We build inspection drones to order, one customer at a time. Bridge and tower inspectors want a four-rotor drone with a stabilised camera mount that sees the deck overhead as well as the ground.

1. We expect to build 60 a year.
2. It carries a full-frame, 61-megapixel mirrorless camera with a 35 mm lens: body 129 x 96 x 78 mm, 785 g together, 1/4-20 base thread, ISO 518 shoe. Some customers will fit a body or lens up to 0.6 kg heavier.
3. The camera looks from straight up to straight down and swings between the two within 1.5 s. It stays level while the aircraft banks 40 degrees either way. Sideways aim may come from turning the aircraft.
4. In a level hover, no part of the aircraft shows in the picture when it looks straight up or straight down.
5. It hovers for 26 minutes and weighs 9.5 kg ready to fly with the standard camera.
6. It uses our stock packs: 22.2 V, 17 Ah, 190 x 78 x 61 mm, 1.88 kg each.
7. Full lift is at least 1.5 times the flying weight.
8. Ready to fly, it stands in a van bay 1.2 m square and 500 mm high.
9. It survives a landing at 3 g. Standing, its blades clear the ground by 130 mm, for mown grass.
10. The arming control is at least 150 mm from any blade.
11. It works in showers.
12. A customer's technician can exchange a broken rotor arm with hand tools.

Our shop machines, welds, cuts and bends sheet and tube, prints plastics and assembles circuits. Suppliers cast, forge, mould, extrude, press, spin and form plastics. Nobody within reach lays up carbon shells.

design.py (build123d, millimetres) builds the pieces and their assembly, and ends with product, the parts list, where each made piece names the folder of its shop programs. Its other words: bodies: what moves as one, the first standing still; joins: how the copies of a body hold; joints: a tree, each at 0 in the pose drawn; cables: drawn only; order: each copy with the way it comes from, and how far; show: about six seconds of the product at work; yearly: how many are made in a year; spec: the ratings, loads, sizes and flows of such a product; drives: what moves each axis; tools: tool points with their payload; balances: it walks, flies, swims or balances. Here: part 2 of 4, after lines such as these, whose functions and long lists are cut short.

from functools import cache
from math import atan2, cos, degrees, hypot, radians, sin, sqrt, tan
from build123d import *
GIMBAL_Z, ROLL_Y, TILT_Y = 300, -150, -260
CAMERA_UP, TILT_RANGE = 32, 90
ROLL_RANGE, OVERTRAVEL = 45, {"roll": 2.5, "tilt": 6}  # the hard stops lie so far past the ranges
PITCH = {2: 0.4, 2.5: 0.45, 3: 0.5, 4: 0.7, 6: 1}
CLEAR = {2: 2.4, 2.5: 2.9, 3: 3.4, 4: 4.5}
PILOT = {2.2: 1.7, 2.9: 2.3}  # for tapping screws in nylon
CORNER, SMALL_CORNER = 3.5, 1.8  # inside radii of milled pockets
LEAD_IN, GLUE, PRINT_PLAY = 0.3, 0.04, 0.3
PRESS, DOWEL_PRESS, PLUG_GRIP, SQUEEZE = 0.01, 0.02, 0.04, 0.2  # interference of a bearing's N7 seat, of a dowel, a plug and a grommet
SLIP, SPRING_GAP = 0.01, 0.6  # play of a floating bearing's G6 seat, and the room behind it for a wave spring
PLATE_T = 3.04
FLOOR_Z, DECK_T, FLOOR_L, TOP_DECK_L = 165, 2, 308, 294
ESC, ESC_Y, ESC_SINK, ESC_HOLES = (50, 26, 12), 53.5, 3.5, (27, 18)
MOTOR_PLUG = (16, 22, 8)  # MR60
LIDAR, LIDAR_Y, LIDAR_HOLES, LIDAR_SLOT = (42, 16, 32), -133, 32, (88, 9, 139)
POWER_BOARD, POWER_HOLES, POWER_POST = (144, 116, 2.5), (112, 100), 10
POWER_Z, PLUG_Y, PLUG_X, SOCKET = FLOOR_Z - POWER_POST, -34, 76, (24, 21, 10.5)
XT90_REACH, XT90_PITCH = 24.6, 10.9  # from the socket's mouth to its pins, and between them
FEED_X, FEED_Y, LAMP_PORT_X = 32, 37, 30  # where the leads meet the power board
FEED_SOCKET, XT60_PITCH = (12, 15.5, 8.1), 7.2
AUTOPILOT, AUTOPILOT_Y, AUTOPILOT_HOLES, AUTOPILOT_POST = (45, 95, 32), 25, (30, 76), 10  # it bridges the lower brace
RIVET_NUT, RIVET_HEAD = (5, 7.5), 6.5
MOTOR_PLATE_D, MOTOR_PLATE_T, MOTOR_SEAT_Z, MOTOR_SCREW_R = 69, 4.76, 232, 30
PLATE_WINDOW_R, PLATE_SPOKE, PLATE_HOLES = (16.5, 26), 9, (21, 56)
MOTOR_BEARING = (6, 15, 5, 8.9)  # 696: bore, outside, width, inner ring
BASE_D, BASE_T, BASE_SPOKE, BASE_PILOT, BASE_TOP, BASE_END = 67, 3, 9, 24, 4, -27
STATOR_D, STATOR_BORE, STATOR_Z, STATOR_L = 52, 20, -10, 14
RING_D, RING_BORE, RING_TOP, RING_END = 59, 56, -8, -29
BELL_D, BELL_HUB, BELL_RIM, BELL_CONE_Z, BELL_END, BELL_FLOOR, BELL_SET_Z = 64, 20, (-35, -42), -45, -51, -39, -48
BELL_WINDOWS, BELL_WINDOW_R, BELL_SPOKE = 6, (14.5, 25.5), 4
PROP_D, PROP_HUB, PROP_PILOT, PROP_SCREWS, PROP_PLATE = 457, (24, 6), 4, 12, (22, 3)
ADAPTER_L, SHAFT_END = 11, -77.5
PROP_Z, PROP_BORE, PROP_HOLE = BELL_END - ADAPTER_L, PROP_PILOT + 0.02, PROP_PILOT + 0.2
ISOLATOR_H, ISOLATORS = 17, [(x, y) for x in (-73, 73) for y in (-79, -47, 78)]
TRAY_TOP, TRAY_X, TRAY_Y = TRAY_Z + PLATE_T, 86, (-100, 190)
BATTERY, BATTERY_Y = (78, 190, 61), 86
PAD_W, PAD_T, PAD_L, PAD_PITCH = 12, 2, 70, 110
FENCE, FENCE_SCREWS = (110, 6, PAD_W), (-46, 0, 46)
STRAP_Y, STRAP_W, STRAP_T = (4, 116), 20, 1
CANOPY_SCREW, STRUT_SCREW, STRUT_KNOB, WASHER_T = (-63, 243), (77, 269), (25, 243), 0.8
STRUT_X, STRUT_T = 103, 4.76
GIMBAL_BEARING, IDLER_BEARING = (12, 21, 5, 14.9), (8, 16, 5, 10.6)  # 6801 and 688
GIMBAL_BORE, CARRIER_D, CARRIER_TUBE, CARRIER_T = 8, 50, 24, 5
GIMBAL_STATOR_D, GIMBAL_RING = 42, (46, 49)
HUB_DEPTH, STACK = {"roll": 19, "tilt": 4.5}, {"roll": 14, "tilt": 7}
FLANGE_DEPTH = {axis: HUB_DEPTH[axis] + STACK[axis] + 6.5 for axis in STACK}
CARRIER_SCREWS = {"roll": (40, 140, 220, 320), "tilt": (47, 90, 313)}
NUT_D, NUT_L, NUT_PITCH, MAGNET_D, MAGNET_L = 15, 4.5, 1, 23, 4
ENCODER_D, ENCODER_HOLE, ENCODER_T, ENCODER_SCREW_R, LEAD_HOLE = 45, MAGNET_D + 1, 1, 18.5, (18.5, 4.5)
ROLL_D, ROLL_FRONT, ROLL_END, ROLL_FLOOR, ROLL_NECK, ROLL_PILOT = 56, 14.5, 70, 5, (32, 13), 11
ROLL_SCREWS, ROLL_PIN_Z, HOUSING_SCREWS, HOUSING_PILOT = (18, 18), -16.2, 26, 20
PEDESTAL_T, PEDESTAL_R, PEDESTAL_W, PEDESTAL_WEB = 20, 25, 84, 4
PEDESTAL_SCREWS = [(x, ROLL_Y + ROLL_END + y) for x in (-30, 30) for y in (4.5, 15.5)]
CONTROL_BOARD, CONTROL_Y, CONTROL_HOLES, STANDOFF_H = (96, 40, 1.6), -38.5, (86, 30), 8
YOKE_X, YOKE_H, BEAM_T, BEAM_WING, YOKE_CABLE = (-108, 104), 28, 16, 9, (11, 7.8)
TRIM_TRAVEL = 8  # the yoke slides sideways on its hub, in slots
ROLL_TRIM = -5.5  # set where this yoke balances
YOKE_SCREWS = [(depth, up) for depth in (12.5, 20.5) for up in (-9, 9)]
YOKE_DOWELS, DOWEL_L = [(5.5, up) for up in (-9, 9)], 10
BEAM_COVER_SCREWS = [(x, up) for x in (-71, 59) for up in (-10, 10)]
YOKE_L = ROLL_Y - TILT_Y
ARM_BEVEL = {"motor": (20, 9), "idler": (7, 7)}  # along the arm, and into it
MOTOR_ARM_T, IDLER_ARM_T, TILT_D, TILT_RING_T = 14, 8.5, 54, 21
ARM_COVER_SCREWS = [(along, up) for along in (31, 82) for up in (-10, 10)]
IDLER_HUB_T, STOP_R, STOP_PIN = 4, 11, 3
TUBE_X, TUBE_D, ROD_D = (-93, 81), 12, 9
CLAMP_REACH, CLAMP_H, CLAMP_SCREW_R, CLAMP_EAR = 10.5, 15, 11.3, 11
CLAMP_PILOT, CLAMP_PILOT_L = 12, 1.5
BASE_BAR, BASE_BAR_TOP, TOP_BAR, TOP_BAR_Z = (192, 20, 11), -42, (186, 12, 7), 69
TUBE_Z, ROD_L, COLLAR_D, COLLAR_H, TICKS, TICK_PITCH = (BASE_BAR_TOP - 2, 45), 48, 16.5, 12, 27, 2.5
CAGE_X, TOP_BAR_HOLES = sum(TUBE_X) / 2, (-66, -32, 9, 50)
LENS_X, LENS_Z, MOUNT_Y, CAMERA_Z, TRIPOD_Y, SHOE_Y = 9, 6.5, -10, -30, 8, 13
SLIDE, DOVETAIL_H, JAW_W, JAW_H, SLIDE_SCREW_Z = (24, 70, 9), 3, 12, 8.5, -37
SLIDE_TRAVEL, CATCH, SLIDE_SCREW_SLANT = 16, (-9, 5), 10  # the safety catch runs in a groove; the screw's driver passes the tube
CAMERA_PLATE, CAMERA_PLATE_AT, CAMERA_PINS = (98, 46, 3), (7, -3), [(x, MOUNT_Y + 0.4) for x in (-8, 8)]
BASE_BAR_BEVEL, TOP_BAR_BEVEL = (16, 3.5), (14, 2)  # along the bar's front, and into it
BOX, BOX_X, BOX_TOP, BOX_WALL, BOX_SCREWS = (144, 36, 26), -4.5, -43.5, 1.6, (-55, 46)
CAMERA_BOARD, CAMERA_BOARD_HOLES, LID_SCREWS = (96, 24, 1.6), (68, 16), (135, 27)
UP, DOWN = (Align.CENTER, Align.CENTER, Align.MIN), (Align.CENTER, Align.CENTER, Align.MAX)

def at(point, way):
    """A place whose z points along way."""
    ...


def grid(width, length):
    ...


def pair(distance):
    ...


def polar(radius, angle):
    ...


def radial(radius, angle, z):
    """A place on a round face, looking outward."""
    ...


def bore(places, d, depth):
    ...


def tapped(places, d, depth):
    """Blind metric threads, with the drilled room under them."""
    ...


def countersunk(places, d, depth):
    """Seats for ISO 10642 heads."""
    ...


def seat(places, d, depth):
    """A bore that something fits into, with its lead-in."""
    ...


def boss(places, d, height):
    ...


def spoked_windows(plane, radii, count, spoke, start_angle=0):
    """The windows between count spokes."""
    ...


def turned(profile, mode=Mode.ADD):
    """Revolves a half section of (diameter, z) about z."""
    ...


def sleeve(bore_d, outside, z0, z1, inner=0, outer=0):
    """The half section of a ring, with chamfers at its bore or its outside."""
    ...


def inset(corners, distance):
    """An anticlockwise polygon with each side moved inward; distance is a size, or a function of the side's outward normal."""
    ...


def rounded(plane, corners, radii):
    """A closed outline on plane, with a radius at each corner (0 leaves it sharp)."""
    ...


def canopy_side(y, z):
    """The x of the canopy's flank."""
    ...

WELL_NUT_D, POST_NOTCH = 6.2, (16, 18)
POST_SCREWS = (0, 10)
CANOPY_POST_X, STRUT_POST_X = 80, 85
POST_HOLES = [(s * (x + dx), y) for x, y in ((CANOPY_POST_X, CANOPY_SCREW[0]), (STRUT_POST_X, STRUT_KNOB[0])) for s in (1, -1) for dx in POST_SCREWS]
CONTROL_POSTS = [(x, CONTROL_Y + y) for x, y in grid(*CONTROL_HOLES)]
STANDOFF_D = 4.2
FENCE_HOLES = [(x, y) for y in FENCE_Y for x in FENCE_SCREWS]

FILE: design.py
@cache
def make_tray():
    """Floats on the isolators, and carries gimbal, batteries and canopy."""
    front, back = TRAY_Y
    ear, (y0, y1) = STRUT_POST_X + POST_SCREWS[1] + 5, (CANOPY_SCREW[0], STRUT_KNOB[0])
    side = [(50, front), (TRAY_X, front + 12), (TRAY_X, y0 - 14), (ear - 5, y0 - 7), (ear - 5, y0 + 7), (TRAY_X, y0 + 14),
            (TRAY_X, y1 - 14), (ear, y1 - 7), (ear, y1 + 7), (TRAY_X, y1 + 14), (TRAY_X, back - 12), (TRAY_X - 12, back)]
    with BuildPart() as tray:
        with BuildSketch():
            add(Face(rounded(Plane.XY, side + [(-x, y) for x, y in side[::-1]], 4)))
            for y, width, length in ((24, 58, 60), (86, 58, 52), (148, 58, 60)):
                with Locations(*[(s * (PAD_W + width) / 2, y) for s in (-1, 1)]):
                    RectangleRounded(width, length, 8, mode=Mode.SUBTRACT)
            with Locations((58, -32), (-58, -32)):
                RectangleRounded(14, 22, 5, mode=Mode.SUBTRACT)
            with Locations(*[(s * (BATTERY[0] + 1), y) for s in (-1, 1) for y in STRAP_Y]):
                SlotOverall(STRAP_W + 5, 4, rotation=90, mode=Mode.SUBTRACT)
            for holes, d in ((POST_HOLES + FENCE_HOLES, 3.2), (PEDESTAL_SCREWS, CLEAR[4]), (CONTROL_POSTS, STANDOFF_D)):
                with Locations(*holes):
                    Circle(d / 2, mode=Mode.SUBTRACT)
        extrude(amount=PLATE_T)
        countersunk([(x, y, PLATE_T) for x, y in ISOLATORS], 3, PLATE_T)
    return tray.part


@cache
def make_battery_fence():
    """One before the packs and one behind them; each has a foam pad on its +y face"""
    with BuildPart() as fence:
        Box(*FENCE, align=UP)
        chamfer(fence.faces().sort_by(Axis.Y)[0].edges().sort_by(Axis.Z)[-1], 2)
        bore([at((x, 0, 0), (0, 0, -1)) for x in FENCE_SCREWS], PILOT[2.9], 8)
    return fence.part


# ================================================================ rotor motors
MOTOR_HOLES = [polar(MOTOR_SCREW_R, 45 + 90 * k) for k in range(4)]
PLATE_SCREWS = grid(*PLATE_HOLES)
SEAT_D, SEAT_L, BASE_BORE, INNER_RING = MOTOR_BEARING[1] - PRESS, MOTOR_BEARING[2], MOTOR_BEARING[1] - 2, MOTOR_BEARING[3] - 0.3
FLOAT_D, FLOAT_Z = MOTOR_BEARING[1] + SLIP, BASE_TOP - SEAT_L - SPRING_GAP


@cache
def make_motor_plate():
    """Thrust presses it on its seat in the pod, and four screws hold it there"""
    with BuildPart() as plate:
        with BuildSketch():
            Circle(MOTOR_PLATE_D / 2)
            Circle(BASE_PILOT / 2 + 0.15, mode=Mode.SUBTRACT)
        extrude(amount=MOTOR_PLATE_T)
        extrude(spoked_windows(Plane.XY, PLATE_WINDOW_R, len(MOTOR_HOLES), PLATE_SPOKE, 45), MOTOR_PLATE_T, mode=Mode.SUBTRACT)
        bore([(x, y, MOTOR_PLATE_T) for x, y in MOTOR_HOLES], 3, MOTOR_PLATE_T)
        bore([(x, y, MOTOR_PLATE_T) for x, y in PLATE_SCREWS], CLEAR[3], MOTOR_PLATE_T)
    return plate.part


BASE_PROFILE = [(FLOAT_D + 2 * LEAD_IN, BASE_TOP), (BASE_PILOT - 2 * LEAD_IN, BASE_TOP), (BASE_PILOT, BASE_TOP - LEAD_IN), (BASE_PILOT, 0), (BASE_D, 0), (BASE_D, -BASE_T),
                (BASE_PILOT, -BASE_T), (BASE_PILOT, STATOR_Z), (STATOR_BORE - GLUE, STATOR_Z), (STATOR_BORE - GLUE, BASE_END + LEAD_IN), (STATOR_BORE - GLUE - 2 * LEAD_IN, BASE_END),
                (SEAT_D + 2 * LEAD_IN, BASE_END), (SEAT_D, BASE_END + LEAD_IN), (SEAT_D, BASE_END + SEAT_L), (BASE_BORE, BASE_END + SEAT_L), (BASE_BORE, FLOAT_Z),
                (FLOAT_D, FLOAT_Z), (FLOAT_D, BASE_TOP - LEAD_IN)]


@cache
def make_motor_base():
    """A cross with the tube that carries the stator. The lower bearing takes the thrust; the upper one floats on a wave spring"""
    with BuildPart() as base:
        turned(BASE_PROFILE)
        with BuildSketch():
            with PolarLocations(0, 4, start_angle=45):
                with Locations((BASE_SPOKE / 2 + 20, BASE_SPOKE / 2 + 20)):
                    RectangleRounded(40, 40, 16)
        extrude(amount=-BASE_T, mode=Mode.SUBTRACT)
        bore([(x, y, 0) for x, y in MOTOR_HOLES], CLEAR[3], BASE_T)
    return base.part


BELL_SPIGOT, BELL_DISH, BELL_BOSS = RING_END + 3, 53, 12
BELL_PROFILE = [(MOTOR_BEARING[0] + 2 * LEAD_IN, BASE_END), (INNER_RING, BASE_END), (INNER_RING, BELL_SPIGOT - 2), (BELL_BOSS, BELL_SPIGOT - 2), (BELL_BOSS, BELL_FLOOR), (BELL_DISH, BELL_FLOOR),
                (BELL_DISH, BELL_SPIGOT), (RING_BORE - GLUE - 2 * LEAD_IN, BELL_SPIGOT), (RING_BORE - GLUE, BELL_SPIGOT - LEAD_IN), (RING_BORE - GLUE, RING_END), (RING_D, RING_END),
                (RING_D, BELL_RIM[0]), (BELL_D - 1, BELL_RIM[0]), (BELL_D, BELL_RIM[0] - 0.5), (BELL_D, BELL_RIM[1] + 1), (BELL_D - 2, BELL_RIM[1]), (BELL_DISH, BELL_RIM[1]),
                (BELL_HUB, BELL_CONE_Z), (BELL_HUB, BELL_END + 0.5), (BELL_HUB - 1, BELL_END), (MOTOR_BEARING[0], BELL_END), (MOTOR_BEARING[0], BASE_END - LEAD_IN)]
BELL_PROP_HOLES = [at((s * PROP_SCREWS / 2, 0, BELL_END), (0, 0, -1)) for s in (-1, 1)]
BELL_SET_HOLE, BELL_THREAD = radial(BELL_HUB / 2, 90, BELL_SET_Z), 8


@cache
def make_bell():
    """The orange end of the rotor; the windings' warm air leaves by its windows. It is balanced with its magnet ring by dabs of putty, which are left out"""
    with BuildPart() as bell:
        turned(BELL_PROFILE)
        extrude(spoked_windows(Plane.XY.offset(BELL_FLOOR), BELL_WINDOW_R, BELL_WINDOWS, BELL_SPOKE), -10, mode=Mode.SUBTRACT)
        tapped(BELL_PROP_HOLES, 3, BELL_THREAD)
        bore([BELL_SET_HOLE], 3, BELL_HUB / 2)
    return bell.part


ADAPTER_PROFILE, ADAPTER_HOLES = sleeve(MOTOR_BEARING[0], BELL_HUB, PROP_Z, BELL_END, outer=LEAD_IN), [(x, y, BELL_END) for x, y in pair(PROP_SCREWS)]


@cache
def make_propeller_adapter():
    """Centred on the shaft; the propeller's screws pass through it into the bell."""
    with BuildPart() as adapter:
        turned(ADAPTER_PROFILE)
        bore(ADAPTER_HOLES, CLEAR[3], ADAPTER_L)
    return adapter.part


SHAFT_D, SHAFT_STEP, SHAFT_THREAD = MOTOR_BEARING[0] - 0.01, PROP_Z + 0.5, 9
SHAFT_PROFILE = [(0, BASE_TOP + 2), (INNER_RING, BASE_TOP + 2), (INNER_RING, BASE_TOP), (SHAFT_D, BASE_TOP), (SHAFT_D, SHAFT_STEP + LEAD_IN), (SHAFT_D - 2 * LEAD_IN, SHAFT_STEP),
                 (PROP_PILOT, SHAFT_STEP), (PROP_PILOT, SHAFT_END + 0.5), (PROP_PILOT - 1, SHAFT_END), (0, SHAFT_END)]
SPACER_PROFILE = sleeve(MOTOR_BEARING[0] + 0.1, INNER_RING, BASE_END + SEAT_L, BASE_TOP - SEAT_L)


@cache
def make_motor_shaft():
    """Its M4 nut draws bearings, bell, adapter and propeller together"""
    with BuildPart() as shaft:
        turned(SHAFT_PROFILE)
    return shaft.part


@cache
def make_bearing_spacer():
    with BuildPart() as spacer:
        turned(SPACER_PROFILE)
    return spacer.part


@cache
def make_propeller_plate():
    with BuildPart() as plate:
        Cylinder(PROP_PLATE[0] / 2, PLATE_T, align=DOWN)
        bore([(0, 0, 0)], PROP_HOLE, PLATE_T)
        countersunk([(s * PROP_SCREWS / 2, 0, 0) for s in (-1, 1)], 3, PLATE_T)
    return plate.part


# ================================================================ gimbal motors: z = 0 is the output face, and the motor lies toward -z
SHOULDER, BEARING_GAP = GIMBAL_BEARING[3] - 0.3, 2.5
JOURNAL, HUB_THREAD = GIMBAL_BEARING[0], NUT_L + 1
GIMBAL_SEAT, GIMBAL_FLOAT, CARRIER_BORE = GIMBAL_BEARING[1] - PRESS, GIMBAL_BEARING[1] + SLIP, GIMBAL_BEARING[1] - 2
HUB_END = {axis: -FLANGE_DEPTH[axis] - CARRIER_T - NUT_L for axis in STACK}


def pilot_seat(bore_d):
    """The recess in a hub's face that centres a tube clamp."""
    depth = CLAMP_PILOT_L + 0.2
    return [(bore_d, -depth), (CLAMP_PILOT, -depth), (CLAMP_PILOT, -LEAD_IN), (CLAMP_PILOT + 2 * LEAD_IN, 0)]


def hub_profile(axis):
    disc, end = -HUB_DEPTH[axis], HUB_END[axis]
    if axis == "roll":
        face = [(GIMBAL_BORE, 2), (ROLL_PILOT - 0.03 - 2 * LEAD_IN, 2), (ROLL_PILOT - 0.03, 2 - LEAD_IN), (ROLL_PILOT - 0.03, 0), (ROLL_NECK[0], 0), (ROLL_NECK[0], -ROLL_NECK[1]),
                (GIMBAL_RING[1] - 2, -ROLL_NECK[1]), (GIMBAL_RING[1], -ROLL_NECK[1] - 1)]
    else:
        face = [*pilot_seat(GIMBAL_BORE), (2 * CLAMP_SCREW_R + 8, 0), (2 * CLAMP_SCREW_R + 8, -1.5), (GIMBAL_RING[1] - 1, -1.5), (GIMBAL_RING[1], -2)]
    return face + [(GIMBAL_RING[1], disc), (GIMBAL_RING[0] - GLUE, disc), (GIMBAL_RING[0] - GLUE, disc - 1.5), (SHOULDER, disc - 1.5), (SHOULDER, disc - BEARING_GAP),
                   (JOURNAL, disc - BEARING_GAP), (JOURNAL, end + 0.6), (JOURNAL - 1.2, end), (GIMBAL_BORE, end)]


ROLL_HUB_HOLES, ROLL_HUB_THREAD = [(x, y, 0) for x, y in grid(*ROLL_SCREWS)], 7
ROLL_PIN_HOLE, ROLL_PIN_DEPTH, PIN_SEAT = radial(GIMBAL_RING[1] / 2, 270, ROLL_PIN_Z), 6.8, STOP_PIN - DOWEL_PRESS
CLAMP_HOLES = [(s * CLAMP_SCREW_R, 0, 0) for s in (-1, 1)]


@cache
def make_roll_hub():
    """The hollow shaft with the flange that carries the yoke."""
    with BuildPart() as hub:
        turned(hub_profile("roll"))
        tapped(ROLL_HUB_HOLES, 3, ROLL_HUB_THREAD)
        bore([ROLL_PIN_HOLE], PIN_SEAT, ROLL_PIN_DEPTH)
    return hub.part


@cache
def make_tilt_hub():
    with BuildPart() as hub:
        turned(hub_profile("tilt"))
        bore(CLAMP_HOLES, 2.5, HUB_DEPTH["tilt"] + 1.5)
    return hub.part


def carrier_profile(axis):
    nose, flange = -HUB_DEPTH[axis] - BEARING_GAP, -FLANGE_DEPTH[axis]
    back, stack = flange - CARRIER_T, nose - 1.5 - STACK[axis]
    race, width, tube, outside = GIMBAL_SEAT, GIMBAL_BEARING[2], CARRIER_TUBE - GLUE, CARRIER_D - GLUE
    return [(race + 0.4, nose), (tube - 0.4, nose), (tube, nose - 0.2), (tube, stack), (CARRIER_TUBE + 3, stack), (CARRIER_TUBE + 3, flange), (outside, flange),
            (outside, back + LEAD_IN), (outside - 2 * LEAD_IN, back), (GIMBAL_FLOAT + 2 * LEAD_IN, back), (GIMBAL_FLOAT, back + LEAD_IN),
            (GIMBAL_FLOAT, back + width + SPRING_GAP), (CARRIER_BORE, back + width + SPRING_GAP), (CARRIER_BORE, nose - width), (race, nose - width), (race, nose - 0.2)]


CARRIER_THREAD = 4.8


def carrier_holes(axis):
    """Radial threads for the housing, threads for the encoder board, and the way out for the stator's leads."""
    back = -FLANGE_DEPTH[axis] - CARRIER_T
    return ([radial((CARRIER_D - GLUE) / 2, a, back + CARRIER_T / 2) for a in CARRIER_SCREWS[axis]],
            [at((*polar(ENCODER_SCREW_R, a), back), (0, 0, -1)) for a in (110, 240)], at((LEAD_HOLE[0], 0, back), (0, 0, -1)))


def carrier(axis):
    """Carries the stator outside and both bearings inside; the far one floats on a wave spring"""
    rim, board, lead = carrier_holes(axis)
    with BuildPart() as part:
        turned(carrier_profile(axis))
        tapped(rim, 2.5, CARRIER_THREAD)
        bore(board, 2, CARRIER_T)
        bore([lead], LEAD_HOLE[1], CARRIER_T)
    return part.part


@cache
def make_roll_carrier():
    return carrier("roll")


@cache
def make_tilt_carrier():
    return carrier("tilt")


def spacer_profile(axis):
    width = GIMBAL_BEARING[2]
    return sleeve(JOURNAL + 0.1, SHOULDER, width - FLANGE_DEPTH[axis] - CARRIER_T, -HUB_DEPTH[axis] - BEARING_GAP - width)


def spacer(axis):
    """Stands between the inner rings, so that the nut draws up solid"""
    with BuildPart() as part:
        turned(spacer_profile(axis))
    return part.part


@cache
def make_roll_spacer():
    return spacer("roll")


@cache
def make_tilt_spacer():
    return spacer("tilt")


NUT_PROFILE = [(JOURNAL, 0), (SHOULDER, 0), (SHOULDER, -0.5), (NUT_D, -0.5), (NUT_D, -NUT_L), (JOURNAL, -NUT_L)]
NUT_SLOT = (2.5, 1)


@cache
def make_magnet_nut():
    """M12 x 1. Clamps the inner rings and carries the encoder's magnet"""
    with BuildPart() as nut:
        turned(NUT_PROFILE)
        with Locations((0, 0, -NUT_L)):
            Box(NUT_D + 2, *NUT_SLOT, align=UP, mode=Mode.SUBTRACT)
    return nut.part


ROLL_STEP = -FLANGE_DEPTH["roll"] - CARRIER_T
HOUSING_PROFILE = [(CARRIER_D + 2 * LEAD_IN, -ROLL_FRONT), (ROLL_D - 2, -ROLL_FRONT), (ROLL_D, -ROLL_FRONT - 1), (ROLL_D, 1 - ROLL_END), (ROLL_D - 2, -ROLL_END),
                   (HOUSING_PILOT - 0.04, -ROLL_END), (HOUSING_PILOT - 0.04, LEAD_IN - ROLL_END - 2), (HOUSING_PILOT - 0.04 - 2 * LEAD_IN, -ROLL_END - 2), (16, -ROLL_END - 2),
                   (16, ROLL_FLOOR - ROLL_END), (CARRIER_D - 1.5, ROLL_FLOOR - ROLL_END), (CARRIER_D - 1.5, ROLL_STEP), (CARRIER_D, ROLL_STEP), (CARRIER_D, -ROLL_FRONT - LEAD_IN)]
HOUSING_HOLES = grid(HOUSING_SCREWS, HOUSING_SCREWS)
HOUSING_SIDE_HOLES = [radial(ROLL_D / 2, a, ROLL_STEP + CARRIER_T / 2) for a in CARRIER_SCREWS["roll"]]
STOP_NOTCH_Y = -(CARRIER_D / 2) * cos(radians(ROLL_RANGE + OVERTRAVEL["roll"]) + STOP_PIN / CARRIER_D)
STOP_NOTCH_Z = ROLL_PIN_Z - STOP_PIN / 2 - 0.5


@cache
def make_roll_housing():
    """The notch under its mouth stops the roll."""
    with BuildPart() as housing:
        turned(HOUSING_PROFILE)
        with Locations((0, STOP_NOTCH_Y - 10, STOP_NOTCH_Z)):
            Box(ROLL_D, 20, 10, align=UP, mode=Mode.SUBTRACT)
        bore([(x, y, ROLL_FLOOR - ROLL_END) for x, y in HOUSING_HOLES], 4, ROLL_FLOOR)
        bore(HOUSING_SIDE_HOLES, CLEAR[2.5], 4)
    return housing.part


PEDESTAL_H, PEDESTAL_THREAD = GIMBAL_Z - TRAY_TOP, 8.5
PEDESTAL_FOOT_HOLES = [at((x, -PEDESTAL_H, ROLL_Y + ROLL_END - y), (0, -1, 0)) for x, y in PEDESTAL_SCREWS]


@cache
def make_pedestal():
    """Holds the roll motor over the tray"""
    foot = PEDESTAL_W / 2
    outline = [(foot, -PEDESTAL_H), (foot, 12 - PEDESTAL_H), (PEDESTAL_R, -12), (PEDESTAL_R, PEDESTAL_R), (-PEDESTAL_R, PEDESTAL_R), (-PEDESTAL_R, -12), (-foot, 12 - PEDESTAL_H), (-foot, -PEDESTAL_H)]
    with BuildPart() as part:
        extrude(Face(rounded(Plane.XY, outline, [0, 10, 30, 18, 18, 30, 10, 0])), PEDESTAL_T, dir=(0, 0, -1))
        pocket = inset(outline[1:-1], lambda nx, ny: 0 if ny < -0.9 else 2.5)
        extrude(Face(rounded(Plane.XY.offset(-PEDESTAL_WEB), pocket, [5, 32.5, 15.5, 15.5, 32.5, 5])), PEDESTAL_T, dir=(0, 0, -1), mode=Mode.SUBTRACT)
        with BuildSketch(Plane.XY.offset(-PEDESTAL_WEB)):
            with Locations((0, 18 - PEDESTAL_H)):
                RectangleRounded(44, 30, 5)
        extrude(amount=-PEDESTAL_T, mode=Mode.SUBTRACT)
        with BuildSketch():
            with Locations((0, -40)):
                RectangleRounded(38, 26, 8)
        extrude(amount=-PEDESTAL_WEB, mode=Mode.SUBTRACT)
        seat([(0, 0, 0)], HOUSING_PILOT, PEDESTAL_WEB)
        bore([(x, y, 0) for x, y in HOUSING_HOLES], CLEAR[4], PEDESTAL_WEB)
        tapped(PEDESTAL_FOOT_HOLES, 4, PEDESTAL_THREAD)
    return part.part


# ================================================================ yoke
BEAM_WEB, BEAM_THREAD, COVER_THREAD, COVER_T = 3, 7.5, 5, 1.6
BEAM_END_HOLES = [at((x, up, depth), (s, 0, 0)) for x, s in zip(YOKE_X, (-1, 1)) for depth, up in YOKE_SCREWS]
BEAM_CABLE_HOLES = [at((x, 0, YOKE_CABLE[0]), (s, 0, 0)) for x, s in zip(YOKE_X, (-1, 1))]
BEAM_DOWEL_HOLES, DOWEL_DEPTH = [at((x, up, depth), (s, 0, 0)) for x, s in zip(YOKE_X, (-1, 1)) for depth, up in YOKE_DOWELS], 6.5
BEAM_SLOTS = [(x - ROLL_TRIM, y) for x, y in grid(*ROLL_SCREWS)]
BEAM_END, WING_R = 2 * BEAM_WING + 4, 5
BEAM_ROOM = (YOKE_X[0] + BEAM_END, YOKE_X[1] - BEAM_END)


@cache
def make_yoke_beam():
    """x across the aircraft, y up, z forward from the roll hub."""
    left, right = YOKE_X
    wing = BEAM_T + BEAM_WING
    plan = [(left, 0), (right, 0), (right, wing), (right - BEAM_WING, wing), (right - 2 * BEAM_WING, BEAM_T), (left + 2 * BEAM_WING, BEAM_T), (left + BEAM_WING, wing), (left, wing)]
    a, b = BEAM_COVER_SCREWS[0][0], BEAM_COVER_SCREWS[-1][0]
    with BuildPart() as beam:
        extrude(Face(rounded(Plane.XZ, plan, [0, 0, 0, 0, WING_R, WING_R, 0, 0])), YOKE_H / 2, both=True)
        with BuildSketch(Plane.XY.offset(BEAM_WEB)):
            for x0, x1 in ((BEAM_ROOM[0], a - 3), (a + 3, b - 3), (b + 3, BEAM_ROOM[1])):
                with Locations(((x0 + x1) / 2, 0)):
                    RectangleRounded(x1 - x0, YOKE_H - 4, CORNER)
            with Locations((a, 0), (b, 0)):
                Rectangle(10, 14)
        extrude(amount=BEAM_T - BEAM_WEB, mode=Mode.SUBTRACT)
        # the slots for the hub's pilot and its screws
        with BuildSketch():
            with Locations((-ROLL_TRIM, 0)):
                SlotCenterToCenter(TRIM_TRAVEL, ROLL_PILOT)
        extrude(amount=BEAM_WEB, mode=Mode.SUBTRACT)
        chamfer(beam.faces().sort_by(Axis.Z)[0].inner_wires()[0].edges(), LEAD_IN)
        with BuildSketch():
            with Locations(*BEAM_SLOTS):
                SlotCenterToCenter(TRIM_TRAVEL, CLEAR[3])
        extrude(amount=BEAM_WEB, mode=Mode.SUBTRACT)
        tapped([(x, y, BEAM_T) for x, y in BEAM_COVER_SCREWS], 2, COVER_THREAD)
        tapped(BEAM_END_HOLES, 3, BEAM_THREAD)
        bore(BEAM_DOWEL_HOLES, PIN_SEAT, DOWEL_DEPTH)
        bore(BEAM_CABLE_HOLES, YOKE_CABLE[1], BEAM_END + 1)
    return beam.part


@cache
def make_beam_cover():
    with BuildPart() as cover:
        with BuildSketch():
            with Locations((sum(BEAM_ROOM) / 2, 0)):
                RectangleRounded(BEAM_ROOM[1] - BEAM_ROOM[0] + 3, YOKE_H, 2)
            with Locations(*BEAM_COVER_SCREWS):
                Circle(CLEAR[2] / 2, mode=Mode.SUBTRACT)
        extrude(amount=COVER_T)
    return cover.part


ARM_SCREW_HOLES = [(YOKE_L - depth, up, 0) for depth, up in YOKE_SCREWS]
ARM_GRIP, ARM_COUNTERBORE, CHANNEL_W = 5.3, 6, 8
ARM_POCKET = (ARM_COVER_SCREWS[0][0] + 3, ARM_COVER_SCREWS[-1][0] - 3)
ARM_DOWEL_D, ARM_DOWEL_DEPTH = STOP_PIN + 0.02, DOWEL_L - DOWEL_DEPTH + 0.7


def arm_dowel_holes(thickness):
    return [at((YOKE_L - depth, up, -thickness), (0, 0, -1)) for depth, up in YOKE_DOWELS]


def yoke_arm_outline(end_d, length):
    """A round end on the tilt axis and a bar that runs back along x."""
    with BuildSketch() as outline:
        Circle(end_d / 2)
        Rectangle(length, YOKE_H, align=(Align.MIN, Align.CENTER))
        if end_d > YOKE_H:
            fillet([v for v in outline.vertices() if 1 < v.X < end_d / 2], 8)
    return outline.sketch


def bevel(side, lift=0):
    """What the bevel takes off the back of an arm, or, lifted, off its cover."""
    along, into = ARM_BEVEL[side]
    corners = [(YOKE_L - 2 * along, lift + into), (YOKE_L + along, lift + into), (YOKE_L + along, lift - 2 * into)]
    return Solid.extrude(Face(Wire.make_polygon([(x, -YOKE_H, z) for x, z in corners])), (0, 2 * YOKE_H, 0))


def yoke_arm_features(side, thickness):
    """What both arms have: the bevel at the back, the cable way, and the holes for screws and dowels. z = 0 is the outer face."""
    add(bevel(side), mode=Mode.SUBTRACT)
    with BuildSketch(mode=Mode.PRIVATE) as channel:
        with Locations(((YOKE_L - YOKE_CABLE[0]) / 2, 0)):
            SlotCenterToCenter(YOKE_L - YOKE_CABLE[0], CHANNEL_W)
    extrude(channel.sketch, -CHANNEL_DEPTH[side], mode=Mode.SUBTRACT)
    bore([(YOKE_L - YOKE_CABLE[0], 0, 0)], YOKE_CABLE[1], thickness)
    bore(ARM_SCREW_HOLES, CLEAR[3], thickness)
    bore(ARM_SCREW_HOLES, ARM_COUNTERBORE, thickness - ARM_GRIP)
    bore(arm_dowel_holes(thickness), ARM_DOWEL_D, ARM_DOWEL_DEPTH)
    tapped([(x, y, 0) for x, y in ARM_COVER_SCREWS], 2, COVER_THREAD)


TILT_FACE = TUBE_X[1] + CLAMP_REACH
TILT_LIP = YOKE_X[1] + MOTOR_ARM_T - TILT_FACE - FLANGE_DEPTH["tilt"] - CARRIER_T
MOTOR_ARM_SIDE_HOLES = [radial(TILT_D / 2, -a, -TILT_LIP - CARRIER_T / 2) for a in CARRIER_SCREWS["tilt"]]
CHANNEL_DEPTH = {"motor": 8.7, "idler": 3.2}


@cache
def make_motor_arm():
    """The yoke's left arm; its ring is the tilt motor's housing."""
    with BuildPart() as arm:
        extrude(yoke_arm_outline(TILT_D, YOKE_L), -MOTOR_ARM_T)
        Cylinder(TILT_D / 2, TILT_RING_T, align=DOWN)
        yoke_arm_features("motor", MOTOR_ARM_T)
        with BuildSketch():
            with Locations((sum(ARM_POCKET) / 2, 0)):
                RectangleRounded(ARM_POCKET[1] - ARM_POCKET[0], YOKE_H - 4, CORNER)
        extrude(amount=2 - MOTOR_ARM_T, mode=Mode.SUBTRACT)
        bore([(0, 0, 0)], CARRIER_D - 1.5, TILT_RING_T)
        seat([at((0, 0, -TILT_RING_T), (0, 0, -1))], CARRIER_D, TILT_RING_T - TILT_LIP)
        bore(MOTOR_ARM_SIDE_HOLES, CLEAR[2.5], 3)
    return arm.part


STOP_SLOT, MOTOR_COVER = (STOP_PIN + 0.5, 2.5), (3.4, 5.4, 4)  # the cover's bar, its cap, and the room under the cap
IDLER_SEAT, IDLER_SEAT_L, IDLER_STUB = IDLER_BEARING[1] + SLIP, IDLER_BEARING[2] + 0.5, IDLER_BEARING[0] + PRESS / 2


@cache
def make_idler_arm():
    """The yoke's right arm, solid to offset the tilt motor, with the floating idler bearing and the arc slot of the tilt stop."""
    sweep_half = TILT_RANGE + OVERTRAVEL["tilt"]
    with BuildPart() as arm:
        extrude(yoke_arm_outline(YOKE_H, YOKE_L), -IDLER_ARM_T)
        yoke_arm_features("idler", IDLER_ARM_T)
        bore([(0, 0, 0)], IDLER_BEARING[1] - 2, IDLER_ARM_T)
        seat([at((0, 0, -IDLER_ARM_T), (0, 0, -1))], IDLER_SEAT, IDLER_SEAT_L)
        with BuildSketch(Plane.XY.offset(-IDLER_ARM_T)):
            SlotArc(Edge.make_circle(STOP_R, start_angle=90 - sweep_half, end_angle=90 + sweep_half), STOP_SLOT[0])
        extrude(amount=STOP_SLOT[1], mode=Mode.SUBTRACT)
    return arm.part


@cache
def make_motor_cover():
    """Caps the tilt motor and its encoder, and runs back over the arm's bevel."""
    thickness, cap, hollow = MOTOR_COVER
    with BuildPart() as cover:
        extrude(yoke_arm_outline(TILT_D, YOKE_L - 3), thickness)
        chamfer(cover.faces().sort_by(Axis.Z)[-1].edges(), 0.8)
        turned([(0, 0), (TILT_D, 0), (TILT_D, cap - 1.2), (TILT_D - 2.4, cap), (0, cap)])
        with BuildPart(mode=Mode.PRIVATE) as tail:
            with Locations((YOKE_L - 3, 0, 0)):
                Box(ARM_BEVEL["motor"][0], YOKE_H, ARM_BEVEL["motor"][1], align=(Align.MAX, Align.CENTER, Align.MAX))
            add(bevel("motor", 0.1), mode=Mode.INTERSECT)
        add(tail.part)
        add(bevel("motor", 2), mode=Mode.SUBTRACT)
        bore([(0, 0, hollow)], TILT_D - 4, hollow)
        bore([(x, y, thickness) for x, y in ARM_COVER_SCREWS], CLEAR[2], thickness)
        bore([(x, y, thickness) for x, y in ARM_COVER_SCREWS], 4.4, thickness - COVER_T)
    return cover.part


@cache
def make_idler_cover():
    with BuildPart() as cover:
        extrude(yoke_arm_outline(YOKE_H, YOKE_L - ARM_BEVEL["idler"][0]), COVER_T)
        chamfer(cover.faces().sort_by(Axis.Z)[-1].edges(), 0.6)
        bore([(x, y, COVER_T) for x, y in ARM_COVER_SCREWS], CLEAR[2], COVER_T)
    return cover.part


IDLER_GAP, IDLER_BORE = 0.5, 6
IDLER_PROFILE = [*pilot_seat(IDLER_BORE), (YOKE_H - 1, 0), (YOKE_H, -0.5), (YOKE_H, -IDLER_HUB_T), (IDLER_BEARING[3] - 0.3, -IDLER_HUB_T), (IDLER_BEARING[3] - 0.3, -IDLER_HUB_T - IDLER_GAP),
                 (IDLER_STUB, -IDLER_HUB_T - IDLER_GAP), (IDLER_STUB, LEAD_IN - IDLER_HUB_T - IDLER_GAP - IDLER_BEARING[2]),
                 (IDLER_STUB - 2 * LEAD_IN, -IDLER_HUB_T - IDLER_GAP - IDLER_BEARING[2]), (IDLER_BORE, -IDLER_HUB_T - IDLER_GAP - IDLER_BEARING[2])]
STOP_HOLE = (0, -STOP_R, 0)


@cache
def make_idler_hub():
    with BuildPart() as hub:
        turned(IDLER_PROFILE)
        bore(CLAMP_HOLES, 2.5, IDLER_HUB_T)
        bore([STOP_HOLE], PIN_SEAT, IDLER_HUB_T)
    return hub.part


# ================================================================ cage: x along the tilt axis, -y along the lens, z up
CLAMP_FLANGE, CLAMP_EAR_W, CLAMP_SLIT, CLAMP_SPIGOT = 4, 11, 1.5, CLAMP_PILOT - 0.04

CLAMP_SIDE_HOLES = [at((CLAMP_REACH, s * CLAMP_SCREW_R, 0), (1, 0, 0)) for s in (-1, 1)]
CLAMP_EAR_HOLE = at((-CLAMP_EAR, -CLAMP_EAR_W / 2, 0), (0, -1, 0))


@cache
def make_tube_clamp():
    """A slit collar that sets the cage's height. A pilot centres it on its hub, and the groove through that lets the cable out of the hollow shaft."""
    with BuildPart() as clamp:
        with BuildSketch() as plan:
            Circle(TUBE_D / 2 + 2.2)
            with Locations((CLAMP_REACH - CLAMP_FLANGE / 2, 0)):
                Rectangle(CLAMP_FLANGE, YOKE_H)
            Rectangle(CLAMP_EAR + 4, CLAMP_EAR_W, align=(Align.MAX, Align.CENTER))
            fillet([v for v in plan.vertices() if abs(v.X) < 7 and 1 < abs(v.Y) < 7], SMALL_CORNER)
            Rectangle(CLAMP_EAR + 5, CLAMP_SLIT, align=(Align.MAX, Align.CENTER), mode=Mode.SUBTRACT)
        extrude(amount=CLAMP_H / 2, both=True)
        with BuildSketch(Plane.YZ.offset(CLAMP_REACH)):
            Circle(CLAMP_SPIGOT / 2)
        extrude(amount=CLAMP_PILOT_L)
        with BuildSketch():
            with Locations((CLAMP_REACH + 2, 0)):
                SlotCenterToCenter(2, 2 * CORNER)
        extrude(amount=CLAMP_H / 2, both=True, mode=Mode.SUBTRACT)
        seat([at((0, 0, s * CLAMP_H / 2), (0, 0, s)) for s in (1, -1)], TUBE_D, CLAMP_H)
        bore(CLAMP_SIDE_HOLES, CLEAR[2.5], CLAMP_FLANGE)
        bore([CLAMP_EAR_HOLE], 3, CLAMP_EAR_W)
        bore([CLAMP_EAR_HOLE], CLEAR[3], CLAMP_EAR_W / 2)
    return clamp.part


TUBE_OUT, TUBE_FOOT, COLLAR_Z = TUBE_D - 0.04, 20, TUBE_Z[1] - COLLAR_H / 2
TUBE_THREAD = 10
TUBE_PROFILE = [(4, TUBE_Z[0]), (TUBE_OUT - 2 * LEAD_IN, TUBE_Z[0]), (TUBE_OUT, TUBE_Z[0] + LEAD_IN), (TUBE_OUT, TUBE_Z[1] - LEAD_IN), (TUBE_OUT - 2 * LEAD_IN, TUBE_Z[1]),
                (ROD_D, TUBE_Z[1]), (ROD_D, TUBE_Z[0] + TUBE_FOOT), (4 - PITCH[4], TUBE_Z[0] + TUBE_FOOT), (4 - PITCH[4], TUBE_Z[0] + TUBE_THREAD), (4, TUBE_Z[0] + TUBE_THREAD)]
TICK_Z, TICK_W, TICK_DEPTH = [-35 + k * TICK_PITCH for k in range(TICKS)], 0.794, 0.25
TUBE_SIDE_HOLE = radial(TUBE_OUT / 2, 90, COLLAR_Z)
ROD_PROFILE = [(0, 0), (ROD_D - 0.05, 0), (ROD_D - 0.05, LEAD_IN - ROD_L), (ROD_D - 0.05 - 2 * LEAD_IN, -ROD_L), (0, -ROD_L)]
ROD_THREAD = 8


@cache
def make_cage_tube():
    """The ticks on its front show the height that is set."""
    with BuildPart() as tube:
        turned(TUBE_PROFILE)
        with Locations(*[(0, TICK_DEPTH - TICK_W / 2 - TUBE_OUT / 2, z) for z in TICK_Z]):
            Cylinder(TICK_W / 2, TUBE_D, rotation=(0, 90, 0), mode=Mode.SUBTRACT)
        bore([TUBE_SIDE_HOLE], CLEAR[3], 3)
    return tube.part


@cache
def make_cage_rod():
    with BuildPart() as rod:
        turned(ROD_PROFILE)
        tapped([(0, 0, 0)], 3, ROD_THREAD)
    return rod.part


COLLAR_LUG = 11.5
COLLAR_HOLE = at((0, COLLAR_LUG, 0), (0, 1, 0))


@cache
def make_collar():
    """Its screw goes through the tube and locks the rod."""
    with BuildPart() as collar:
        with BuildSketch() as plan:
            Circle(COLLAR_D / 2)
            Rectangle(8, COLLAR_LUG, align=(Align.CENTER, Align.MIN))
            fillet([v for v in plan.vertices() if 5 < v.Y < 9], CORNER)
        extrude(amount=COLLAR_H / 2, both=True)
        seat([at((0, 0, -COLLAR_H / 2), (0, 0, -1))], TUBE_D, COLLAR_H)
        bore([COLLAR_HOLE], 3, COLLAR_LUG)
    return collar.part


def bar_plan(size, bevel_size):
    """The corners of a cage bar, which is bevelled at both ends of its front."""
    (length, depth, _), (along, into) = size, bevel_size
    end = [(length / 2 - along, -depth / 2), (length / 2, into - depth / 2), (length / 2, depth / 2)]
    return [(CAGE_X + x, y) for x, y in end + [(-x, y) for x, y in end[::-1]]]


TOP_SCREW_HEAD, SHOE_SCREW_HEAD, LUG_W, FRONT_THREAD = (6, 3), (8.2, 2.5), 14, 5
TOP_BAR_SCREWS = [(x, 0, TOP_BAR[2]) for x in TUBE_X]
TOP_BAR_FRONT_HOLES = [at((x, -TOP_BAR[1] / 2, TOP_BAR[2] / 2), (0, -1, 0)) for x in TOP_BAR_HOLES]


@cache
def make_top_bar():
    """The threads in its front take small accessories. The shoe block follows the camera in the slot of its lug"""
    corners, back, end = bar_plan(TOP_BAR, TOP_BAR_BEVEL), TOP_BAR[1] / 2, SHOE_Y + (SLIDE_TRAVEL + LUG_W) / 2
    lug = [(LENS_X + s * LUG_W / 2, y) for s, y in ((1, back), (1, end), (-1, end), (-1, back))]
    with BuildPart() as bar:
        extrude(Face(rounded(Plane.XY, corners[:3] + lug + corners[3:], [0, 0, 0, 5, 5, 5, 5, 0, 0, 0])), TOP_BAR[2], dir=(0, 0, 1))
        for width, depth in ((CLEAR[4], TOP_BAR[2]), SHOE_SCREW_HEAD):
            with BuildSketch(Plane.XY.offset(TOP_BAR[2])):
                with Locations((LENS_X, SHOE_Y)):
                    SlotCenterToCenter(SLIDE_TRAVEL, width, rotation=90)
            extrude(amount=-depth, mode=Mode.SUBTRACT)
        bore(TOP_BAR_SCREWS, CLEAR[3], TOP_BAR[2])
        bore(TOP_BAR_SCREWS, *TOP_SCREW_HEAD)
        tapped(TOP_BAR_FRONT_HOLES, 2.5, FRONT_THREAD)
    return bar.part


def dovetail(play):
    """The slide's section on x and z, from the top of the base bar."""
    w, flare = SLIDE[0] / 2 + play, DOVETAIL_H * tan(radians(30))
    corners = [(w + flare, 0), (w, DOVETAIL_H), (w, SLIDE[2] + play), (-w, SLIDE[2] + play), (-w, DOVETAIL_H), (-w - flare, 0)]
    return Face(Wire.make_polygon([(x, 0, z) for x, z in corners]))


SLIDE_PLAY, BAR_POCKETS = 0.05, [(-84, -61), (-49, -8), (26, 40), (52, 72)]
TUBE_SCREW_HEAD = (7.6, 4.2)
BAR_TUBE_HOLES = [at((x, 0, -BASE_BAR[2]), (0, 0, -1)) for x in TUBE_X]
BAR_BOX_HOLES = [at((x, BASE_BAR[1] / 2, -7.5), (0, 1, 0)) for x in BOX_SCREWS]
JAW_TIP = at((LENS_X + SLIDE[0] / 2, 0, SLIDE_SCREW_Z - BASE_BAR_TOP), (*polar(1, -SLIDE_SCREW_SLANT), 0))
JAW_HOLE, CATCH_HOLE = JAW_TIP * Pos(0, 0, JAW_W + 0.5), at((LENS_X + CATCH[0], CATCH[1], -BASE_BAR[2]), (0, 0, -1))


@cache
def make_base_bar():
    """z = 0 is its top, between the jaws of the dovetail."""
    with BuildPart() as bar:
        with BuildSketch():
            Polygon(*bar_plan(BASE_BAR, BASE_BAR_BEVEL), align=None)
        extrude(amount=-BASE_BAR[2])
        with Locations((LENS_X, 0, 0)):
            Box(SLIDE[0] + 2 * JAW_W, BASE_BAR[1], JAW_H, align=UP)
        extrude(Pos(LENS_X, 0, 0) * dovetail(SLIDE_PLAY), BASE_BAR[1], both=True, mode=Mode.SUBTRACT)
        with BuildSketch(Plane.XY.offset(-BASE_BAR[2])):
            for x0, x1 in BAR_POCKETS:
                with Locations(((x0 + x1) / 2, 0)):
                    RectangleRounded(x1 - x0, BASE_BAR[1] - 5, CORNER)
        extrude(amount=BASE_BAR[2] - 2.5, mode=Mode.SUBTRACT)
        seat([(x, 0, 0) for x in TUBE_X], TUBE_D, BASE_BAR_TOP - TUBE_Z[0])
        bore(BAR_TUBE_HOLES, CLEAR[4], BASE_BAR[2])
        bore(BAR_TUBE_HOLES, *TUBE_SCREW_HEAD)
        bore(BAR_BOX_HOLES, CLEAR[3], BASE_BAR[1])
        bore([JAW_HOLE], 3, JAW_W + 1)
        bore([CATCH_HOLE], 6, BASE_BAR[2])
    return bar.part


TRIPOD_HOLE, TRIPOD_HEAD = 6.6, (12, 5)
SLIDE_POCKETS, SLIDE_POCKET_DEPTH, CATCH_GROOVE = [(-31, -14), (18, 31)], 6.5, (3.5, 2.5)
SLIDE_PIN_HOLES, SLIDE_PIN_DEPTH = [(x, y, SLIDE[2]) for x, y in CAMERA_PINS], 4.5


@cache
def make_camera_slide():
    """Sets the camera fore and aft, as far as the catch in its closed groove lets it. The hole takes a 1/4-20 UNC tripod screw, and two pins keep the camera square."""
    with BuildPart() as slide:
        extrude(dovetail(0), SLIDE[1] / 2, both=True)
        with BuildSketch():
            for y0, y1 in SLIDE_POCKETS:
                with Locations((0, (y0 + y1) / 2)):
                    RectangleRounded(SLIDE[0] - 8, y1 - y0, CORNER)
        extrude(amount=SLIDE_POCKET_DEPTH, mode=Mode.SUBTRACT)
        with BuildSketch():
            with Locations(CATCH):
                SlotCenterToCenter(SLIDE_TRAVEL, CATCH_GROOVE[0], rotation=90)
        extrude(amount=CATCH_GROOVE[1], mode=Mode.SUBTRACT)
        bore(SLIDE_PIN_HOLES, PIN_SEAT, SLIDE_PIN_DEPTH)
        bore([(0, TRIPOD_Y, SLIDE[2])], TRIPOD_HOLE, SLIDE[2])
        bore([(0, TRIPOD_Y, TRIPOD_HEAD[1])], TRIPOD_HEAD[0], TRIPOD_HEAD[1])
    return slide.part


PLATE_PIN_HOLES, PLATE_PIN_D = [(x, y - TRIPOD_Y) for x, y in CAMERA_PINS], STOP_PIN + 0.2


@cache
def make_camera_plate():
    """Origin under the tripod screw. It ends short of the battery door in the camera's grip."""
    with BuildPart() as plate:
        with BuildSketch():
            with Locations(CAMERA_PLATE_AT):
                RectangleRounded(*CAMERA_PLATE[:2], 6)
            Circle(TRIPOD_HOLE / 2, mode=Mode.SUBTRACT)
            with Locations(*PLATE_PIN_HOLES):
                Circle(PLATE_PIN_D / 2, mode=Mode.SUBTRACT)
        extrude(amount=CAMERA_PLATE[2])
    return plate.part


SHOE, SHOE_FOOT_T, SHOE_NECK = (18, 18, 6.5), 1.95, 12.2  # an ISO 518 foot
SHOE_SLOT = (18.6, 2.05, 12.5)  # an ISO 518 shoe: width and height of its channel, and the gap between its lips


@cache
def make_shoe_block():
    """Its T foot slides into the camera's ISO 518 accessory shoe from behind, and steadies the camera's top."""
    with BuildPart() as block:
        Box(SHOE_NECK, *SHOE[1:], align=DOWN)
        with Locations((0, 0, -SHOE[2])):
            Box(*SHOE[:2], SHOE_FOOT_T, align=UP)
        chamfer(block.faces().sort_by(Axis.Z)[0].edges(), LEAD_IN)
        bore([(0, 0, 0)], 4, SHOE[2])
    return block.part


BOX_Y = -(BASE_BAR[1] + BOX[1]) / 2
BOX_INSERTS = [at((x - BOX_X, BOX[1] / 2, BASE_BAR_TOP - 7.5 - BOX_TOP), (0, 1, 0)) for x in BOX_SCREWS]
BOX_BOARD_Z, BOX_BUTTON_X = -10, 31


@cache
def make_camera_box():
    """Holds the inertial sensor and the camera interface. z = 0 is its top."""
    width, depth, height = BOX[0], BOX[1], BOX[2] - BOX_WALL
    with BuildPart() as box:
        Box(width, depth, height, align=DOWN)
        fillet(box.edges().filter_by(Axis.Z), 1.5)
        with Locations((0, 0, -BOX_WALL)):
            Box(width - 2 * BOX_WALL, depth - 2 * BOX_WALL, height, align=DOWN, mode=Mode.SUBTRACT)
        boss([(x, y, -1) for x, y in grid(*LID_SCREWS)], 7, height - 1)
        boss([(x, y, -1) for x, y in grid(*CAMERA_BOARD_HOLES)], 5, -BOX_BOARD_Z - 1)
        boss([p * Pos(0, 0, -1) for p in BOX_INSERTS], 8, 6)
        bore([at((x, y, -height), (0, 0, -1)) for x, y in grid(*LID_SCREWS)], PILOT[2.2], 7)
        bore([at((x, y, BOX_BOARD_Z), (0, 0, -1)) for x, y in grid(*CAMERA_BOARD_HOLES)], PILOT[2.2], 7)
        bore(BOX_INSERTS, 4, 7)
        bore([at((s * (width / 2 - 10), -depth / 2, 2 - height), (0, -1, 0)) for s in (-1, 1)], 2, BOX_WALL)
        bore([at((-width / 2, y, -15), (-1, 0, 0)) for y in (-5, 4)], 6.5, BOX_WALL)
    return box.part


@cache
def make_box_lid():
    with BuildPart() as lid:
        with BuildSketch():
            RectangleRounded(*BOX[:2], 1.5)
            with Locations(*grid(*LID_SCREWS)):
                Circle(2.5 / 2, mode=Mode.SUBTRACT)
            with Locations((BOX_BUTTON_X, -10)):
                Circle(4.2 / 2, mode=Mode.SUBTRACT)
        extrude(amount=BOX_WALL)
    return lid.part


# ================================================================ circuit boards, bare
# After their test they are lacquered against rain, which is left out
def board(size, holes, hole_d, wire_holes=()):
    with BuildPart() as part:
        with BuildSketch():
            Rectangle(*size[:2])
            with Locations(*grid(*holes)):
                Circle(hole_d / 2, mode=Mode.SUBTRACT)
            for spots, d in wire_holes:
                with Locations(*spots):
                    Circle(d / 2, mode=Mode.SUBTRACT)
        extrude(amount=size[2])
    return part.part


@cache
def make_power_board():
    feeds = [(x, y + dy) for x, y in grid(2 * FEED_X, 2 * FEED_Y) for dy in (-XT60_PITCH / 2, XT60_PITCH / 2)]
    sockets = [(x, PLUG_Y + y) for x, y in grid(2 * (PLUG_X - XT90_REACH), XT90_PITCH)]
    return board(POWER_BOARD, POWER_HOLES, 3.2, [(feeds, 4.5), (sockets, 3.8)])


@cache
def make_gimbal_controller():
    return board(CONTROL_BOARD, CONTROL_HOLES, 3.2)


@cache
def make_camera_board():
    return board(CAMERA_BOARD, CAMERA_BOARD_HOLES, 2.7)


ENCODER_SCREWS = [polar(ENCODER_SCREW_R, -a) for a in (110, 240)]


@cache
def make_encoder_board():
    """A ring round the magnet, which its sensor reads from the side."""
    with BuildPart() as part:
        with BuildSketch():
            Circle(ENCODER_D / 2)
            Circle(ENCODER_HOLE / 2, mode=Mode.SUBTRACT)
            with Locations(*ENCODER_SCREWS):
                Circle(2.2 / 2, mode=Mode.SUBTRACT)
            with Locations((LEAD_HOLE[0], 0)):
                Circle(LEAD_HOLE[1] / 2, mode=Mode.SUBTRACT)
        extrude(amount=ENCODER_T)
    return part.part


# ================================================================ bought parts
def hexagon(flats, z, height, mode=Mode.ADD):
    extrude(Face(Wire.make_polygon([(*polar(flats / sqrt(3), 60 * k), z) for k in range(6)])), height, dir=(0, 0, 1), mode=mode)


@cache
def screw(standard, d, length):
    """Stainless socket screws; the origin is under the head, or at the top of a countersunk or headless one."""
    shank = [(0, -length), (0.77 * d, -length), (d, 0.12 * d - length)]
    head, key = {2: (3.8, 1.5), 2.5: (4.5, 2), 3: (5.5, 2.5), 4: (7, 3)}[d]
    top, profile = {"ISO4762": (d, [(d, 0), (head, 0), (head, 0.9 * d), (0.91 * head, d), (0, d)]),
                    "ISO7380": (0.55 * d, [(d, 0), (1.9 * d, 0), (1.9 * d, 0.08 * d), (1.5 * d, 0.35 * d), (0.8 * d, 0.55 * d), (0, 0.55 * d)]),
                    "ISO10642": (0, [(d, -0.62 * d), (2.24 * d, 0), (0, 0)]), "ISO4026": (0, [(d, 0), (0, 0)])}[standard]
    with BuildPart() as part:
        turned(shank + profile)
        hexagon(key if standard == "ISO4762" else 0.55 * d, top - 0.4 * d, d, Mode.SUBTRACT)
    return part.part


@cache
def tapping_screw(d, length):
    with BuildPart() as part:
        turned([(0, -length), (0.2 * d, -length), (d, 0.8 * d - length), (d, 0), (1.9 * d, 0), (1.9 * d, 0.48 * d), (1.25 * d, 0.83 * d), (0, 0.83 * d)])
    return part.part


@cache
def ring(bore_d, outside, z0, z1, inner=0, outer=0):
    """Bearing rings, inserts, standoffs, washers, magnets, dowels and tubes."""
    with BuildPart() as part:
        turned(sleeve(bore_d, outside, z0, z1, inner, outer))
    return part.part


def inner_ring(bearing):
    return ring(bearing[0], bearing[3], 0, bearing[2], inner=0.3)


def outer_ring(bearing):
    return ring(bearing[3] + 0.5, bearing[1], 0, bearing[2], outer=0.3)


def wave_spring(bearing):
    """Stands on the shoulder behind a floating outer ring. Drawn without its waves, and a tenth into each side"""
    return ring(bearing[1] - 3.5, bearing[1] - 0.2, -0.1, SPRING_GAP + 0.1)


@cache
def rivet_nut():
    """Its head lies flush on z = 0; the fold that forms behind the wall is left out"""
    d, length = RIVET_NUT
    with BuildPart() as part:
        turned([(3, 0), (RIVET_HEAD, 0), (d, (d - RIVET_HEAD) / 2), (d, -length), (3, -length)])
    return part.part


@cache
def lock_nut():
    with BuildPart() as part:
        hexagon(7, 0, 3.2)
        turned([(0, 3.2), (6.6, 3.2), (5.6, 5), (0, 5)])
        bore([(0, 0, 5)], 4, 5)
    return part.part


@cache
def hex_spacer(length):
    with BuildPart() as part:
        hexagon(5.5, -length, length)
        bore([(0, 0, 0)], 3, length)
    return part.part


@cache
def stator(outside, bore_d, stack, overhang, slots):
    """A wound stack from z = 0 down."""
    tooth, yoke = 0.045 * outside, bore_d / 2 + 3
    with BuildPart() as part:
        with BuildSketch():
            Circle(yoke)
            with PolarLocations(outside / 4, slots):
                Rectangle(outside / 2 - 0.2, tooth)
            with PolarLocations(outside / 2 - 0.65, slots):
                Rectangle(1, 2.5 * outside / slots)
        extrude(amount=-stack)
        seat([(0, 0, 0), at((0, 0, -stack), (0, 0, -1))], bore_d, stack)
        with PolarLocations((yoke + outside / 2 - 1) / 2, slots):
            with Locations((0, 0, -stack / 2)):
                Box(outside / 2 - yoke - 2.4, min(tooth + 1.4, 6 * yoke / slots), stack + 2 * overhang)
    return part.part


@cache
def magnet_rotor(bore_d, outside, length, magnets, gap_d, poles):
    """A steel ring from z = 0 down, lined with magnets between the two depths."""
    with BuildPart() as part:
        turned(sleeve(bore_d, outside, -length, 0, inner=LEAD_IN))
        with PolarLocations((gap_d + bore_d + 0.6) / 4, poles):
            with Locations((0, 0, -sum(magnets) / 2)):
                Box((bore_d + 0.6 - gap_d) / 2, 2.5 * gap_d / poles, magnets[1] - magnets[0])
    return part.part


@cache
def unit(size, holes, d=3, depth=6):
    """A boxed unit that stands on z = 0, with threads in its base."""
    with BuildPart() as part:
        with BuildSketch():
            RectangleRounded(*size[:2], CORNER)
        extrude(amount=size[2])
        chamfer(part.faces().sort_by(Axis.Z)[-1].edges(), 1)
        if holes:
            bore([at((x, y, 0), (0, 0, -1)) for x, y in holes], d, depth)
    return part.part


@cache
def speed_controller():
    """The socket for the motor's plug is in its +x end."""
    length, width, height = MOTOR_PLUG
    with BuildPart() as part:
        add(unit(ESC, tuple(grid(*ESC_HOLES)), 2.5, 7))
        with Locations((ESC[0] / 2, 0, ESC[2] - height / 2)):
            Box(length, width - 3, height - 3, mode=Mode.SUBTRACT)
    return part.part


@cache
def autopilot():
    width, length, height = AUTOPILOT
    with BuildPart() as part:
        add(unit((width, length, 15), tuple(grid(*AUTOPILOT_HOLES))))
        with Locations((0, 0, 15)):
            Box(38, 38, height - 15, align=UP)
            with GridLocations(12, 2 * 30, 3, 2):
                Box(9, 5, 4, align=DOWN, mode=Mode.SUBTRACT)
    return part.part


@cache
def lidar():
    """Hangs from the deck; its two lenses look toward -y, and its lead's socket toward +y."""
    with BuildPart() as part:
        add(unit(LIDAR, pair(LIDAR_HOLES)))
        boss([at((s * 10, -LIDAR[1] / 2 - 1.5, FLOOR_Z - LIDAR_SLOT[2]), (0, -1, 0)) for s in (-1, 1)], 8, 2)
        boss([at((0, LIDAR[1] / 2 + 2, 12), (0, 1, 0))], 5, 3)
    return part.part


@cache
def isolator():
    """Two bars and four loops of 2 mm wire rope."""
    with BuildPart() as part:
        for z in (0, ISOLATOR_H - 5):
            with Locations((0, 0, z)):
                Box(22, 10, 5, align=UP)
        with Locations(*[Pos(x, 0, ISOLATOR_H / 2) * Rot(0, 90, 0) for x in (-8.5, -4.5, 4.5, 8.5)]):
            loop = Edge.make_ellipse(10.5, 6.2).rotate(Axis.Z, 90)
            add(Solid.sweep(Face(Wire([Edge.make_circle(1, Plane(loop @ 0, z_dir=loop % 0))])), loop))
        bore([(0, 0, ISOLATOR_H)], 3, ISOLATOR_H)
    return part.part


@cache
def battery():
    with BuildPart() as part:
        Box(*BATTERY, align=UP)
        fillet(part.edges().filter_by(Axis.Y), 3)
    return part.part


@cache
def pad(length):
    with BuildPart() as part:
        Box(PAD_W, length, PAD_T, align=UP)
    return part.part


@cache
def strap():
    """Round both packs and the tray, with its buckle on the left."""
    width, height = 2 * BATTERY[0], BATTERY[2] + PAD_T + PLATE_T
    with BuildPart() as part:
        with BuildSketch(Plane.XZ):
            with Locations((0, height / 2)):
                RectangleRounded(width + 2 * STRAP_T, height + 2 * STRAP_T, 1 + STRAP_T)
                RectangleRounded(width, height, 1, mode=Mode.SUBTRACT)
        extrude(amount=STRAP_W / 2, both=True)
        with Locations((BATTERY[0] + STRAP_T + 1, 0, 15)):
            Box(3, STRAP_W + 4, 12)
    return part.part


@cache
def well_nut():
    """Rubber, with a brass thread; its flange fills the gap between canopy and strut."""
    gap = STRUT_X - canopy_side(*STRUT_SCREW)
    with BuildPart() as part:
        turned([(3, 0), (10, 0), (10, 0.3 - gap), (WELL_NUT_D, 0.3 - gap), (WELL_NUT_D, -gap - 8), (3, -gap - 8)])
    return part.part


@cache
def thumb_screw():
    with BuildPart() as part:
        turned([(0, -14), (3.1, -14), (4, -13.5), (4, 0), (10, 0), (10, 1.5), (6.5, 2.5), (6.5, 9.5), (5.5, 10), (0, 10)])
    return part.part


@cache
def knurled_screw():
    with BuildPart() as part:
        turned([(0, -6), (2.3, -6), (3, -5.6), (3, 0), (12, 0), (12, 2.2), (11.4, 2.5), (0, 2.5)])
    return part.part


@cache
def clamp_lever():
    with BuildPart() as part:
        turned([(0, -10), (2.3, -10), (3, -9.6), (3, 0), (7, 0), (7, 6), (6, 7), (0, 7)])
        with BuildSketch(Plane.XY.offset(3.5)):
            with Locations((7, 0)):
                SlotCenterToCenter(14, 5)
        extrude(amount=3)
    return part.part


@cache
def index_plunger():
    """Its sprung pin stands out of the thread's end, and is drawn back by the knob."""
    with BuildPart() as part:
        turned([(0, -12.8), (2.4, -12.8), (3, -12.5), (3, -10), (6, -10), (6, 0), (5, 0), (5, 4), (10, 6), (10, 9), (8.5, 10), (0, 10)])
        hexagon(8, 0, 2.5)
    return part.part


@cache
def video_plug():
    """A micro HDMI plug, type D, with its tongue toward -z and its lead toward -y."""
    with BuildPart() as part:
        with Locations((0, -2, 0)):
            Box(11, 12, 6, align=UP)
        Box(HDMI[0] + PLUG_GRIP, HDMI[1] + PLUG_GRIP, HDMI[2], align=DOWN)
    return part.part
